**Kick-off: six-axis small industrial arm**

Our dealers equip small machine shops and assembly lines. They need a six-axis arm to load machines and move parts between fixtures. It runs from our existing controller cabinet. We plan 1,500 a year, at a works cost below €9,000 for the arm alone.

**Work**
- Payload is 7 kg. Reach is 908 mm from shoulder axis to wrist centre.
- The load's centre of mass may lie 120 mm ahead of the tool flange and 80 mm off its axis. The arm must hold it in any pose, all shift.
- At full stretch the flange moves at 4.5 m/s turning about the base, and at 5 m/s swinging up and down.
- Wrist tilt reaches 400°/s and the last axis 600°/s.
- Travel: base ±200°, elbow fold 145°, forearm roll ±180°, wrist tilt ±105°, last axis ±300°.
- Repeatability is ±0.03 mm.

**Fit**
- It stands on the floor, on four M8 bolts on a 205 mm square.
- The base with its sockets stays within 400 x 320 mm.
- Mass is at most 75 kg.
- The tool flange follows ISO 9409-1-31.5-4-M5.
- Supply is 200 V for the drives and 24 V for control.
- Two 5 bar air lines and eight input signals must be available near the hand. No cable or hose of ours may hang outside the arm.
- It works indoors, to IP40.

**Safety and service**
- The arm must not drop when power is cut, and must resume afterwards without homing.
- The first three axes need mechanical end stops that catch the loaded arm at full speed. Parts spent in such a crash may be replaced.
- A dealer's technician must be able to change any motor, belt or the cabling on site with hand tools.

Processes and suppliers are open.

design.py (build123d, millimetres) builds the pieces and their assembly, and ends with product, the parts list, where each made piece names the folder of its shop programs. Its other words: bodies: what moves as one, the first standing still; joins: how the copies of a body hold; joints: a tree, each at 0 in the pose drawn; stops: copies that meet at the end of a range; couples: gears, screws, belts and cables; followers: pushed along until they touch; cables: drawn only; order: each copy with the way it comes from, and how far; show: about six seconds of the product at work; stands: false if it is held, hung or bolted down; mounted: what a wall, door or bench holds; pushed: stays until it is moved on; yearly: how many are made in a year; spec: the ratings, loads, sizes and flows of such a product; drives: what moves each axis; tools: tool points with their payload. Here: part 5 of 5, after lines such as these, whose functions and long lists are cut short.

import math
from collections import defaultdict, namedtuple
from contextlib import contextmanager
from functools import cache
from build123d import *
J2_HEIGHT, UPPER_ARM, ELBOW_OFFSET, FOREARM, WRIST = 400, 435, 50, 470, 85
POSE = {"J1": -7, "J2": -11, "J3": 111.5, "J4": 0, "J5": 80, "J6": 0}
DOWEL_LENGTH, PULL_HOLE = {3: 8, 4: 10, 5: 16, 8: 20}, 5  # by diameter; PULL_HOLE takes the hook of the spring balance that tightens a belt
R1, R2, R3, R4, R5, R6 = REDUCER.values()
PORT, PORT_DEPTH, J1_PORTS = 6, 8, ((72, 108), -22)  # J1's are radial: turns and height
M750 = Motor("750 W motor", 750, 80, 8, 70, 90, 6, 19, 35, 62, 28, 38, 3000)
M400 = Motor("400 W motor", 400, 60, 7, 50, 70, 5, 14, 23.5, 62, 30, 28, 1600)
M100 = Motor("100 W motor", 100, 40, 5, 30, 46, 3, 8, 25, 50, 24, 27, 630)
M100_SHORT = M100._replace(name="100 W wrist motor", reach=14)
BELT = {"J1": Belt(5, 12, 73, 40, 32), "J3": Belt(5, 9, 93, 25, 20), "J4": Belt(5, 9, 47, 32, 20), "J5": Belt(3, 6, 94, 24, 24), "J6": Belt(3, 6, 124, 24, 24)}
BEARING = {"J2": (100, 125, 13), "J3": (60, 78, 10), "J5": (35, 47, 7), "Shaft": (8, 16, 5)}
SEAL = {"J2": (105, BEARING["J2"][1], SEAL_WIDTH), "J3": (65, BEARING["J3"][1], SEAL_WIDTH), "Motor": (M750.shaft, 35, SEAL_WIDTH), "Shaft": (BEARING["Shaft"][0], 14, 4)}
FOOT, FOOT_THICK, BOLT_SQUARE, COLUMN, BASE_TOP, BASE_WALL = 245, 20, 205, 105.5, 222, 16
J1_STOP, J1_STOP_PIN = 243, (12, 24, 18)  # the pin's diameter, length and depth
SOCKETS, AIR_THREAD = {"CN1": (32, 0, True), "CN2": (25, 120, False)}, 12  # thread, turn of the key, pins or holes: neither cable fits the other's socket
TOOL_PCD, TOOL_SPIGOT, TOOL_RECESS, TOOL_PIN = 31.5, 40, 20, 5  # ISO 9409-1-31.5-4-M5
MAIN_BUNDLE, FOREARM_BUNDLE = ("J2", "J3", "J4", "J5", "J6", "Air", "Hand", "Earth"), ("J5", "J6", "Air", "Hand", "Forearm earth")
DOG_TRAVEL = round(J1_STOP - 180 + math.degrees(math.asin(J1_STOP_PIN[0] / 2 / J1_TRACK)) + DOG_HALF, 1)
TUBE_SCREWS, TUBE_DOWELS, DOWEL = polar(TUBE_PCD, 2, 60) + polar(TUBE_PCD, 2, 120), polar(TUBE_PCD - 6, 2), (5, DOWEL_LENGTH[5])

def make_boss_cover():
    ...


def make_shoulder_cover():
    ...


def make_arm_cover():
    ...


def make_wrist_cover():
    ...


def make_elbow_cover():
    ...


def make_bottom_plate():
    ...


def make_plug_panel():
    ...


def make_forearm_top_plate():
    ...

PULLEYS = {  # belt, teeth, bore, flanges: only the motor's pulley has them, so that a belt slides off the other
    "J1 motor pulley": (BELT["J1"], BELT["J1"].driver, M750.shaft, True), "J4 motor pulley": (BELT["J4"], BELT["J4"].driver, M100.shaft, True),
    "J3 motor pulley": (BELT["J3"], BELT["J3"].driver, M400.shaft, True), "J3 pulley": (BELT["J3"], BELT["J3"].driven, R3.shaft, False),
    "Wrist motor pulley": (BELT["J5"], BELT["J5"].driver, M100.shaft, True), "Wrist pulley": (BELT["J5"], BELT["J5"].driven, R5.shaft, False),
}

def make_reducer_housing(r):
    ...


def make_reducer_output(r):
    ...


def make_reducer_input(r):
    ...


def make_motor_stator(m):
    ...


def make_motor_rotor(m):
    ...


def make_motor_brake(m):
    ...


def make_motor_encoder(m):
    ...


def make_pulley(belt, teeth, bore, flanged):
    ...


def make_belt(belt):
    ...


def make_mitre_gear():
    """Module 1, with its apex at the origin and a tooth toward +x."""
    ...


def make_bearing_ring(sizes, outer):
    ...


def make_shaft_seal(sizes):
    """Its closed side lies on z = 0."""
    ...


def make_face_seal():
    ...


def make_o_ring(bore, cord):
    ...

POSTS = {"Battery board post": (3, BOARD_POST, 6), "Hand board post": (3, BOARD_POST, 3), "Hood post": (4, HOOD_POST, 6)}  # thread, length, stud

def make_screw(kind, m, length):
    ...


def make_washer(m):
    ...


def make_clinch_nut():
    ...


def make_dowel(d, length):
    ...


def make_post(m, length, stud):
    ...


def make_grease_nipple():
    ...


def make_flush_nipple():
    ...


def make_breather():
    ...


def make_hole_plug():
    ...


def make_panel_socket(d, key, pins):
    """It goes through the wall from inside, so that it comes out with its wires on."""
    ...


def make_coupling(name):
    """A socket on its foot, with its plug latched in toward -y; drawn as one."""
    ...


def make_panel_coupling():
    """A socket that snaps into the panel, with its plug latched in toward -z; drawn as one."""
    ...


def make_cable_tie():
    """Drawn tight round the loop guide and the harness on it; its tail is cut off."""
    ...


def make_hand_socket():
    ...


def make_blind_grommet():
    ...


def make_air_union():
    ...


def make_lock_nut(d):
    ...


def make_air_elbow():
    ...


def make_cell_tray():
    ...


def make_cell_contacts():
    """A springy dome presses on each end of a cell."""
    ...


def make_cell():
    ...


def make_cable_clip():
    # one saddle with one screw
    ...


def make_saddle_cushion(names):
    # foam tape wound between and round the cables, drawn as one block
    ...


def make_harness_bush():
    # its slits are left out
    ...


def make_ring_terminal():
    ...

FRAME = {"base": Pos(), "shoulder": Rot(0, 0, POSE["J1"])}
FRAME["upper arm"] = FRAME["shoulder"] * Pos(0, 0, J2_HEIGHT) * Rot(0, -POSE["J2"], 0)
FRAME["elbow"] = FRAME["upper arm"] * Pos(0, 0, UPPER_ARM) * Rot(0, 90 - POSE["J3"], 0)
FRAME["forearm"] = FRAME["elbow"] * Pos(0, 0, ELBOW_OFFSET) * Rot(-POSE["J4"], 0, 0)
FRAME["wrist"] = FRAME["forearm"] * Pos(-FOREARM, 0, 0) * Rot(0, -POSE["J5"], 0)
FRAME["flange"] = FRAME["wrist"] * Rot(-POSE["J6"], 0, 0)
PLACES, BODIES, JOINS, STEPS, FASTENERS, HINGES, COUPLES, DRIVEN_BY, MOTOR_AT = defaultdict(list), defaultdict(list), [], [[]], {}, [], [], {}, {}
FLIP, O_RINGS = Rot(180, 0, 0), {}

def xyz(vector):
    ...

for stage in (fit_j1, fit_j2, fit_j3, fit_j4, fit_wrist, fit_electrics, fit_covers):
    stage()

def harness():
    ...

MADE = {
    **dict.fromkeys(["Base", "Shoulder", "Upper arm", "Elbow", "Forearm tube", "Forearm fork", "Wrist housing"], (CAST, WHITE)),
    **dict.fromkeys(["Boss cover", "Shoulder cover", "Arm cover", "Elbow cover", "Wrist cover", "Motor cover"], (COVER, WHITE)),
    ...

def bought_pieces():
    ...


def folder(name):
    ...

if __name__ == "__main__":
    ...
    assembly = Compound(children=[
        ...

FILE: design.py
        *[place * make_plug_panel() for place in PLACES["Plug panel"]],  # Plug panel
        *[place * make_bottom_plate() for place in PLACES["Bottom plate"]],  # Bottom plate
        *[place * make_boss_cover() for place in PLACES["Boss cover"]],  # Boss cover
        *[place * make_shoulder_cover() for place in PLACES["Shoulder cover"]],  # Shoulder cover
        *[place * make_elbow_cover() for place in PLACES["Elbow cover"]],  # Elbow cover
        *[place * make_arm_cover() for place in PLACES["Arm cover"]],  # Arm cover
        *[place * make_wrist_cover() for place in PLACES["Wrist cover"]],  # Wrist cover
        *[place * make_forearm_top_plate() for place in PLACES["Forearm top plate"]],  # Forearm top plate
        *[place * make_reducer_housing(R1) for place in PLACES["J1 reducer housing"]],  # J1 reducer housing
        *[place * make_reducer_output(R1) for place in PLACES["J1 reducer output"]],  # J1 reducer output
        *[place * make_reducer_input(R1) for place in PLACES["J1 reducer input"]],  # J1 reducer input
        *[place * make_motor_stator(M750) for place in PLACES["750 W motor stator"]],  # 750 W motor stator
        *[place * make_motor_brake(M750) for place in PLACES["750 W motor brake"]],  # 750 W motor brake
        *[place * make_motor_encoder(M750) for place in PLACES["750 W motor encoder"]],  # 750 W motor encoder
        *[place * make_motor_rotor(M750) for place in PLACES["750 W motor rotor"]],  # 750 W motor rotor
        *[place * make_shaft_seal(SEAL["Motor"]) for place in PLACES["750 W motor oil seal"]],  # 750 W motor oil seal
        *[place * make_pulley(*PULLEYS["J1 motor pulley"]) for place in PLACES["J1 motor pulley"]],  # J1 motor pulley
        *[place * make_belt(BELT["J1"]) for place in PLACES["J1 belt"]],  # J1 belt
        *[place * make_post(*POSTS["Hood post"]) for place in PLACES["Hood post"]],  # Hood post
        *[place * make_face_seal() for place in PLACES["J1 face seal"]],  # J1 face seal
        *[place * make_dowel(*J1_STOP_PIN[:2]) for place in PLACES["J1 stop pin"]],  # J1 stop pin
        *[place * make_bearing_ring(BEARING["J2"], True) for place in PLACES["J2 bearing outer ring"]],  # J2 bearing outer ring
        *[place * make_bearing_ring(BEARING["J2"], False) for place in PLACES["J2 bearing inner ring"]],  # J2 bearing inner ring
        *[place * make_shaft_seal(SEAL["J2"]) for place in PLACES["J2 lip seal"]],  # J2 lip seal
        *[place * make_reducer_housing(R2) for place in PLACES["J2 reducer housing"]],  # J2 reducer housing
        *[place * make_reducer_output(R2) for place in PLACES["J2 reducer output"]],  # J2 reducer output
        *[place * make_reducer_input(R2) for place in PLACES["J2 reducer input"]],  # J2 reducer input
        *[place * make_grease_nipple() for place in PLACES["Grease nipple"]],  # Grease nipple
        *[place * make_breather() for place in PLACES["Breather"]],  # Breather
        *[place * make_flush_nipple() for place in PLACES["Flush nipple"]],  # Flush nipple
        *[place * make_screw("ISO4026", PORT, PORT) for place in PLACES["Screw plug"]],  # Screw plug
        *[place * make_reducer_housing(R3) for place in PLACES["J3 reducer housing"]],  # J3 reducer housing
        *[place * make_reducer_output(R3) for place in PLACES["J3 reducer output"]],  # J3 reducer output
        *[place * make_reducer_input(R3) for place in PLACES["J3 reducer input"]],  # J3 reducer input
        *[place * make_bearing_ring(BEARING["J3"], True) for place in PLACES["J3 bearing outer ring"]],  # J3 bearing outer ring
        *[place * make_bearing_ring(BEARING["J3"], False) for place in PLACES["J3 bearing inner ring"]],  # J3 bearing inner ring
        *[place * make_shaft_seal(SEAL["J3"]) for place in PLACES["J3 lip seal"]],  # J3 lip seal
        *[place * make_pulley(*PULLEYS["J3 pulley"]) for place in PLACES["J3 pulley"]],  # J3 pulley
        *[place * make_motor_stator(M400) for place in PLACES["400 W motor stator"]],  # 400 W motor stator
        *[place * make_motor_brake(M400) for place in PLACES["400 W motor brake"]],  # 400 W motor brake
        *[place * make_motor_encoder(M400) for place in PLACES["400 W motor encoder"]],  # 400 W motor encoder
        *[place * make_motor_rotor(M400) for place in PLACES["400 W motor rotor"]],  # 400 W motor rotor
        *[place * make_pulley(*PULLEYS["J3 motor pulley"]) for place in PLACES["J3 motor pulley"]],  # J3 motor pulley
        *[place * make_belt(BELT["J3"]) for place in PLACES["J3 belt"]],  # J3 belt
        *[place * make_reducer_housing(R4) for place in PLACES["J4 reducer housing"]],  # J4 reducer housing
        *[place * make_reducer_output(R4) for place in PLACES["J4 reducer output"]],  # J4 reducer output
        *[place * make_reducer_input(R4) for place in PLACES["J4 reducer input"]],  # J4 reducer input
        *[place * make_motor_stator(M100) for place in PLACES["100 W motor stator"]],  # 100 W motor stator
        *[place * make_motor_brake(M100) for place in PLACES["100 W motor brake"]],  # 100 W motor brake
        *[place * make_motor_encoder(M100) for place in PLACES["100 W motor encoder"]],  # 100 W motor encoder
        *[place * make_motor_rotor(M100) for place in PLACES["100 W motor rotor"]],  # 100 W motor rotor
        *[place * make_pulley(*PULLEYS["J4 motor pulley"]) for place in PLACES["J4 motor pulley"]],  # J4 motor pulley
        *[place * make_belt(BELT["J4"]) for place in PLACES["J4 belt"]],  # J4 belt
        *[place * make_harness_bush() for place in PLACES["Harness bush"]],  # Harness bush
        *[place * make_dowel(*DOWEL) for place in PLACES["Dowel"]],  # Dowel
        *[place * make_dowel(8, DOWEL_LENGTH[8]) for place in PLACES["Dowel 8x20"]],  # Dowel 8x20
        *[place * make_dowel(4, DOWEL_LENGTH[4]) for place in PLACES["Dowel 4x10"]],  # Dowel 4x10
        *[place * make_dowel(3, DOWEL_LENGTH[3]) for place in PLACES["Dowel 3x8"]],  # Dowel 3x8
        *[place * make_hole_plug() for place in PLACES["Hole plug"]],  # Hole plug
        *[place * make_reducer_housing(R5) for place in PLACES["J5 reducer housing"]],  # J5 reducer housing
        *[place * make_reducer_output(R5) for place in PLACES["J5 reducer output"]],  # J5 reducer output
        *[place * make_reducer_input(R5) for place in PLACES["J5 reducer input"]],  # J5 reducer input
        *[place * make_pulley(*PULLEYS["Wrist pulley"]) for place in PLACES["Wrist pulley"]],  # Wrist pulley
        *[place * make_bearing_ring(BEARING["Shaft"], True) for place in PLACES["Shaft bearing outer ring"]],  # Shaft bearing outer ring
        *[place * make_bearing_ring(BEARING["Shaft"], False) for place in PLACES["Shaft bearing inner ring"]],  # Shaft bearing inner ring
        *[place * make_mitre_gear() for place in PLACES["Mitre gear"]],  # Mitre gear
        *[place * make_shaft_seal(SEAL["Shaft"]) for place in PLACES["Shaft lip seal"]],  # Shaft lip seal
        *[place * make_o_ring(*O_RINGS["O-ring 7x1.5"]) for place in PLACES["O-ring 7x1.5"]],  # O-ring 7x1.5
        *[place * make_o_ring(*O_RINGS["O-ring 41x2"]) for place in PLACES["O-ring 41x2"]],  # O-ring 41x2
        *[place * make_o_ring(*O_RINGS["O-ring 42x1.5"]) for place in PLACES["O-ring 42x1.5"]],  # O-ring 42x1.5
        *[place * make_o_ring(*O_RINGS["O-ring 53x2"]) for place in PLACES["O-ring 53x2"]],  # O-ring 53x2
        *[place * make_o_ring(*O_RINGS["O-ring 58x1.5"]) for place in PLACES["O-ring 58x1.5"]],  # O-ring 58x1.5
        *[place * make_o_ring(*O_RINGS["O-ring 73x1.5"]) for place in PLACES["O-ring 73x1.5"]],  # O-ring 73x1.5
        *[place * make_bearing_ring(BEARING["J5"], True) for place in PLACES["J5 bearing outer ring"]],  # J5 bearing outer ring
        *[place * make_bearing_ring(BEARING["J5"], False) for place in PLACES["J5 bearing inner ring"]],  # J5 bearing inner ring
        *[place * make_reducer_housing(R6) for place in PLACES["J6 reducer housing"]],  # J6 reducer housing
        *[place * make_reducer_output(R6) for place in PLACES["J6 reducer output"]],  # J6 reducer output
        *[place * make_reducer_input(R6) for place in PLACES["J6 reducer input"]],  # J6 reducer input
        *[place * make_pulley(*PULLEYS["Wrist motor pulley"]) for place in PLACES["Wrist motor pulley"]],  # Wrist motor pulley
        *[place * make_belt(BELT["J5"]) for place in PLACES["J5 belt"]],  # J5 belt
        *[place * make_motor_stator(M100_SHORT) for place in PLACES["100 W wrist motor stator"]],  # 100 W wrist motor stator
        *[place * make_motor_brake(M100_SHORT) for place in PLACES["100 W wrist motor brake"]],  # 100 W wrist motor brake
        *[place * make_motor_encoder(M100_SHORT) for place in PLACES["100 W wrist motor encoder"]],  # 100 W wrist motor encoder
        *[place * make_motor_rotor(M100_SHORT) for place in PLACES["100 W wrist motor rotor"]],  # 100 W wrist motor rotor
        *[place * make_belt(BELT["J6"]) for place in PLACES["J6 belt"]],  # J6 belt
        *[place * make_saddle_cushion(MAIN_BUNDLE) for place in PLACES["Saddle cushion"]],  # Saddle cushion
        *[place * make_saddle_cushion(FOREARM_BUNDLE) for place in PLACES["Forearm cushion"]],  # Forearm cushion
        *[place * make_clinch_nut() for place in PLACES["Clinch nut"]],  # Clinch nut
        *[place * make_cable_tie() for place in PLACES["Cable tie"]],  # Cable tie
        *[place * make_coupling("Motor coupling") for place in PLACES["Motor coupling"]],  # Motor coupling
        *[place * make_coupling("Forearm coupling") for place in PLACES["Forearm coupling"]],  # Forearm coupling
        *[place * make_panel_coupling() for place in PLACES["Panel coupling"]],  # Panel coupling
        *[place * make_ring_terminal() for place in PLACES["Earth terminal"]],  # Earth terminal
        *[place * make_post(*POSTS["Hand board post"]) for place in PLACES["Hand board post"]],  # Hand board post
        *[place * make_air_elbow() for place in PLACES["Air elbow"]],  # Air elbow
        *[place * make_lock_nut(12) for place in PLACES["Lock nut M12"]],  # Lock nut M12
        *[place * make_hand_socket() for place in PLACES["Hand socket"]],  # Hand socket
        *[place * make_lock_nut(8) for place in PLACES["Lock nut M8"]],  # Lock nut M8
        *[place * make_post(*POSTS["Battery board post"]) for place in PLACES["Battery board post"]],  # Battery board post
        *[place * make_cell_tray() for place in PLACES["Cell tray"]],  # Cell tray
        *[place * make_cell_contacts() for place in PLACES["Cell contacts"]],  # Cell contacts
        *[place * make_cell() for place in PLACES["Cell"]],  # Cell
        *[place * make_panel_socket(*SOCKETS["CN1"]) for place in PLACES["CN1 socket"]],  # CN1 socket
        *[place * make_lock_nut(32) for place in PLACES["Lock nut M32"]],  # Lock nut M32
        *[place * make_panel_socket(*SOCKETS["CN2"]) for place in PLACES["CN2 socket"]],  # CN2 socket
        *[place * make_lock_nut(25) for place in PLACES["Lock nut M25"]],  # Lock nut M25
        *[place * make_air_union() for place in PLACES["Air union"]],  # Air union
        *[place * make_blind_grommet() for place in PLACES["Blind grommet"]],  # Blind grommet
        *[place * make_cable_clip() for place in PLACES["Cable clip"]],  # Cable clip
        *[place * make_washer(4) for place in PLACES["Washer M4"]],  # Washer M4
        *[place * make_washer(5) for place in PLACES["Washer M5"]],  # Washer M5
        *[place * make_screw("ISO7380", 3, 6) for place in PLACES["Button screw M3x6"]],  # Button screw M3x6
        *[place * make_screw("ISO7380", 3, 8) for place in PLACES["Button screw M3x8"]],  # Button screw M3x8
        *[place * make_screw("ISO7380", 4, 6) for place in PLACES["Button screw M4x6"]],  # Button screw M4x6
        *[place * make_screw("ISO7380", 4, 8) for place in PLACES["Button screw M4x8"]],  # Button screw M4x8
        *[place * make_screw("ISO7380", 5, 12) for place in PLACES["Button screw M5x12"]],  # Button screw M5x12
        *[place * make_screw("ISO7380", 5, 14) for place in PLACES["Button screw M5x14"]],  # Button screw M5x14
        *[place * make_screw("ISO4762", 3, 8) for place in PLACES["Cap screw M3x8"]],  # Cap screw M3x8
        *[place * make_screw("ISO4762", 3, 10) for place in PLACES["Cap screw M3x10"]],  # Cap screw M3x10
        *[place * make_screw("ISO4762", 3, 12) for place in PLACES["Cap screw M3x12"]],  # Cap screw M3x12
        *[place * make_screw("ISO4762", 3, 16) for place in PLACES["Cap screw M3x16"]],  # Cap screw M3x16
        *[place * make_screw("ISO4762", 4, 10) for place in PLACES["Cap screw M4x10"]],  # Cap screw M4x10
        *[place * make_screw("ISO4762", 4, 12) for place in PLACES["Cap screw M4x12"]],  # Cap screw M4x12
        *[place * make_screw("ISO4762", 4, 16) for place in PLACES["Cap screw M4x16"]],  # Cap screw M4x16
        *[place * make_screw("ISO4762", 4, 20) for place in PLACES["Cap screw M4x20"]],  # Cap screw M4x20
        *[place * make_screw("ISO4762", 5, 12) for place in PLACES["Cap screw M5x12"]],  # Cap screw M5x12
        *[place * make_screw("ISO4762", 5, 14) for place in PLACES["Cap screw M5x14"]],  # Cap screw M5x14
        *[place * make_screw("ISO4762", 5, 16) for place in PLACES["Cap screw M5x16"]],  # Cap screw M5x16
        *[place * make_screw("ISO4762", 5, 20) for place in PLACES["Cap screw M5x20"]],  # Cap screw M5x20
        *[place * make_screw("ISO4762", 6, 14) for place in PLACES["Cap screw M6x14"]],  # Cap screw M6x14
        *[place * make_screw("ISO4762", 6, 16) for place in PLACES["Cap screw M6x16"]],  # Cap screw M6x16
        *[place * make_screw("ISO4762", 6, 20) for place in PLACES["Cap screw M6x20"]],  # Cap screw M6x20
        *[place * make_screw("ISO10642", 4, 14) for place in PLACES["Countersunk screw M4x14"]],  # Countersunk screw M4x14
        *[place * make_screw("ISO4026", 3, 4) for place in PLACES["Set screw M3x4"]],  # Set screw M3x4
    ])

# Rated, peak (N m) and speed: the lesser of what the reducer bears and what the motor gives through gearing that passes three quarters.
# J2's unit takes its 5350 rpm because it runs in oil, in which it bears 7000; on grease it would bear 4800.
# The wrist may be loaded with 16.2 N m at J4 and J5 and 6.86 at J6, which takes 58% of the rated torque of J6's motor.
RATING = {"J1": (153, 395, 288), "J2": (178, 433, 321), "J3": (82, 178, 360), "J4": (19, 56, 337), "J5": (19, 51, 450), "J6": (7, 23, 720)}

product = {
    "name": "Six-axis industrial robot arm, 7 kg, 908 mm reach",
    "yearly": 1500,
    "pieces": {**{name: {"folder": folder(name), "material": material, "finish": finish} for name, (material, finish) in MADE.items()}, **bought_pieces()},
    "bodies": dict(BODIES),
    "joins": JOINS,  # every screw and set screw also goes in with thread-locking compound
    "joints": HINGES,  # ranges are the controller's; J1, J2 and J3 have buffered stops just past both ends
    "stops": [{"joint": "stop dog", "at": way * DOG_TRAVEL, "between": ["J1 stop dog-1", f"J1 buffer-{k}"]} for k, way in ((1, -1), (2, 1))],
    "followers": [{"joint": "stop dog", "between": ["J1 stop dog-1", "J1 stop pin-1"], "pushed": True}],

    "couples": COUPLES,
    "drives": [{"joint": joint, "by": DRIVEN_BY[joint], "rated": rated, "peak": peak, "speed": speed, "brake": True, **({"with": "J5"} if joint == "J6" else {})}
               for joint, (rated, peak, speed) in RATING.items()],
    "tools": [{"on": "Tool flange-1", "at": xyz((FRAME["flange"] * Pos(-WRIST, 0, 0)).position), "payload_kg": 7}],
    # Supply, all from the controller's cabinet, which holds the breaker, the fuses and the drivers:
    # - CN1, 200 V three-phase from six drivers: J1 and J2 4.8 A (15 A peak), J3 2.6 A (9 A), J4 to J6 0.8 A (2.5 A).
    #   One cable to each motor: U, V, W and earth (0.5 mm2 ETFE for J1 to J3, 0.2 mm2 for the rest) and the brake's pair.
    # - CN1, 24 V 2 A from the six brake outputs, with one return. The two-channel stop circuit takes torque and brake current away together.
    # - CN1's earth pin is wired in 1.5 mm2 to the connector box, and on to the base, shoulder, upper arm, elbow and forearm; each end of a wire has its own terminal and stud.
    # - CN2, 5 V 1.2 A and a serial pair for each absolute encoder; 3.6 V from the cells, through the battery board, keeps their counts.
    # - CN2, 24 V 1 A and eight inputs by the hand cable to the hand board, which fuses them and feeds the two hand sockets.
    # - Two air lines at 5 bar to the outlets under the forearm; the user's tubes and leads run from there to the hand.
    # Each socket uses 26 pins; returns, earths and the cells' lead are spliced behind them. J2's and J3's leads part at couplings under the far arm cover.
    # The main harness is made up and tested aside. At the base it ends in one plug for each motor and one for the hand, 16 x 9 across, in two hose ends and in a ring
    # terminal; these go down through J1 one after another. The J4 belt comes off over the plug of the elbow's coupling, and the J1 belt over the base's plugs.
    # The wrist motors' plugs go through J4 one after another, before the hoses. Splices and the motors' plugs are drawn as plain cable
    "cables": harness(),
    "order": STEPS[0],
    "show": [
        {"move": {"J1": -55, "J2": 45, "J3": -5, "J5": -45}, "seconds": 1.2},
        {"move": {"J2": 5, "J3": -20, "J5": 10}, "seconds": 0.8},
        {"move": {"J1": 70, "J3": -60, "J4": 110, "J5": -20, "J6": 180}, "seconds": 1.5},
        {"move": {"J2": 50, "J3": -15, "J4": 0, "J5": -40, "J6": -180}, "seconds": 1.3},
        {"move": dict.fromkeys(POSE, 0), "seconds": 1.2},
    ],
    "stands": False,
    "mounted": ["Base-1"],
    "spec": {"grams": 67000, "volts": 200, "ip": 40, "mates": [["Base-1", f"holes {BOLT_SQUARE}"], ["Tool flange-1", f"PCD {TOOL_PCD}"]]},
}
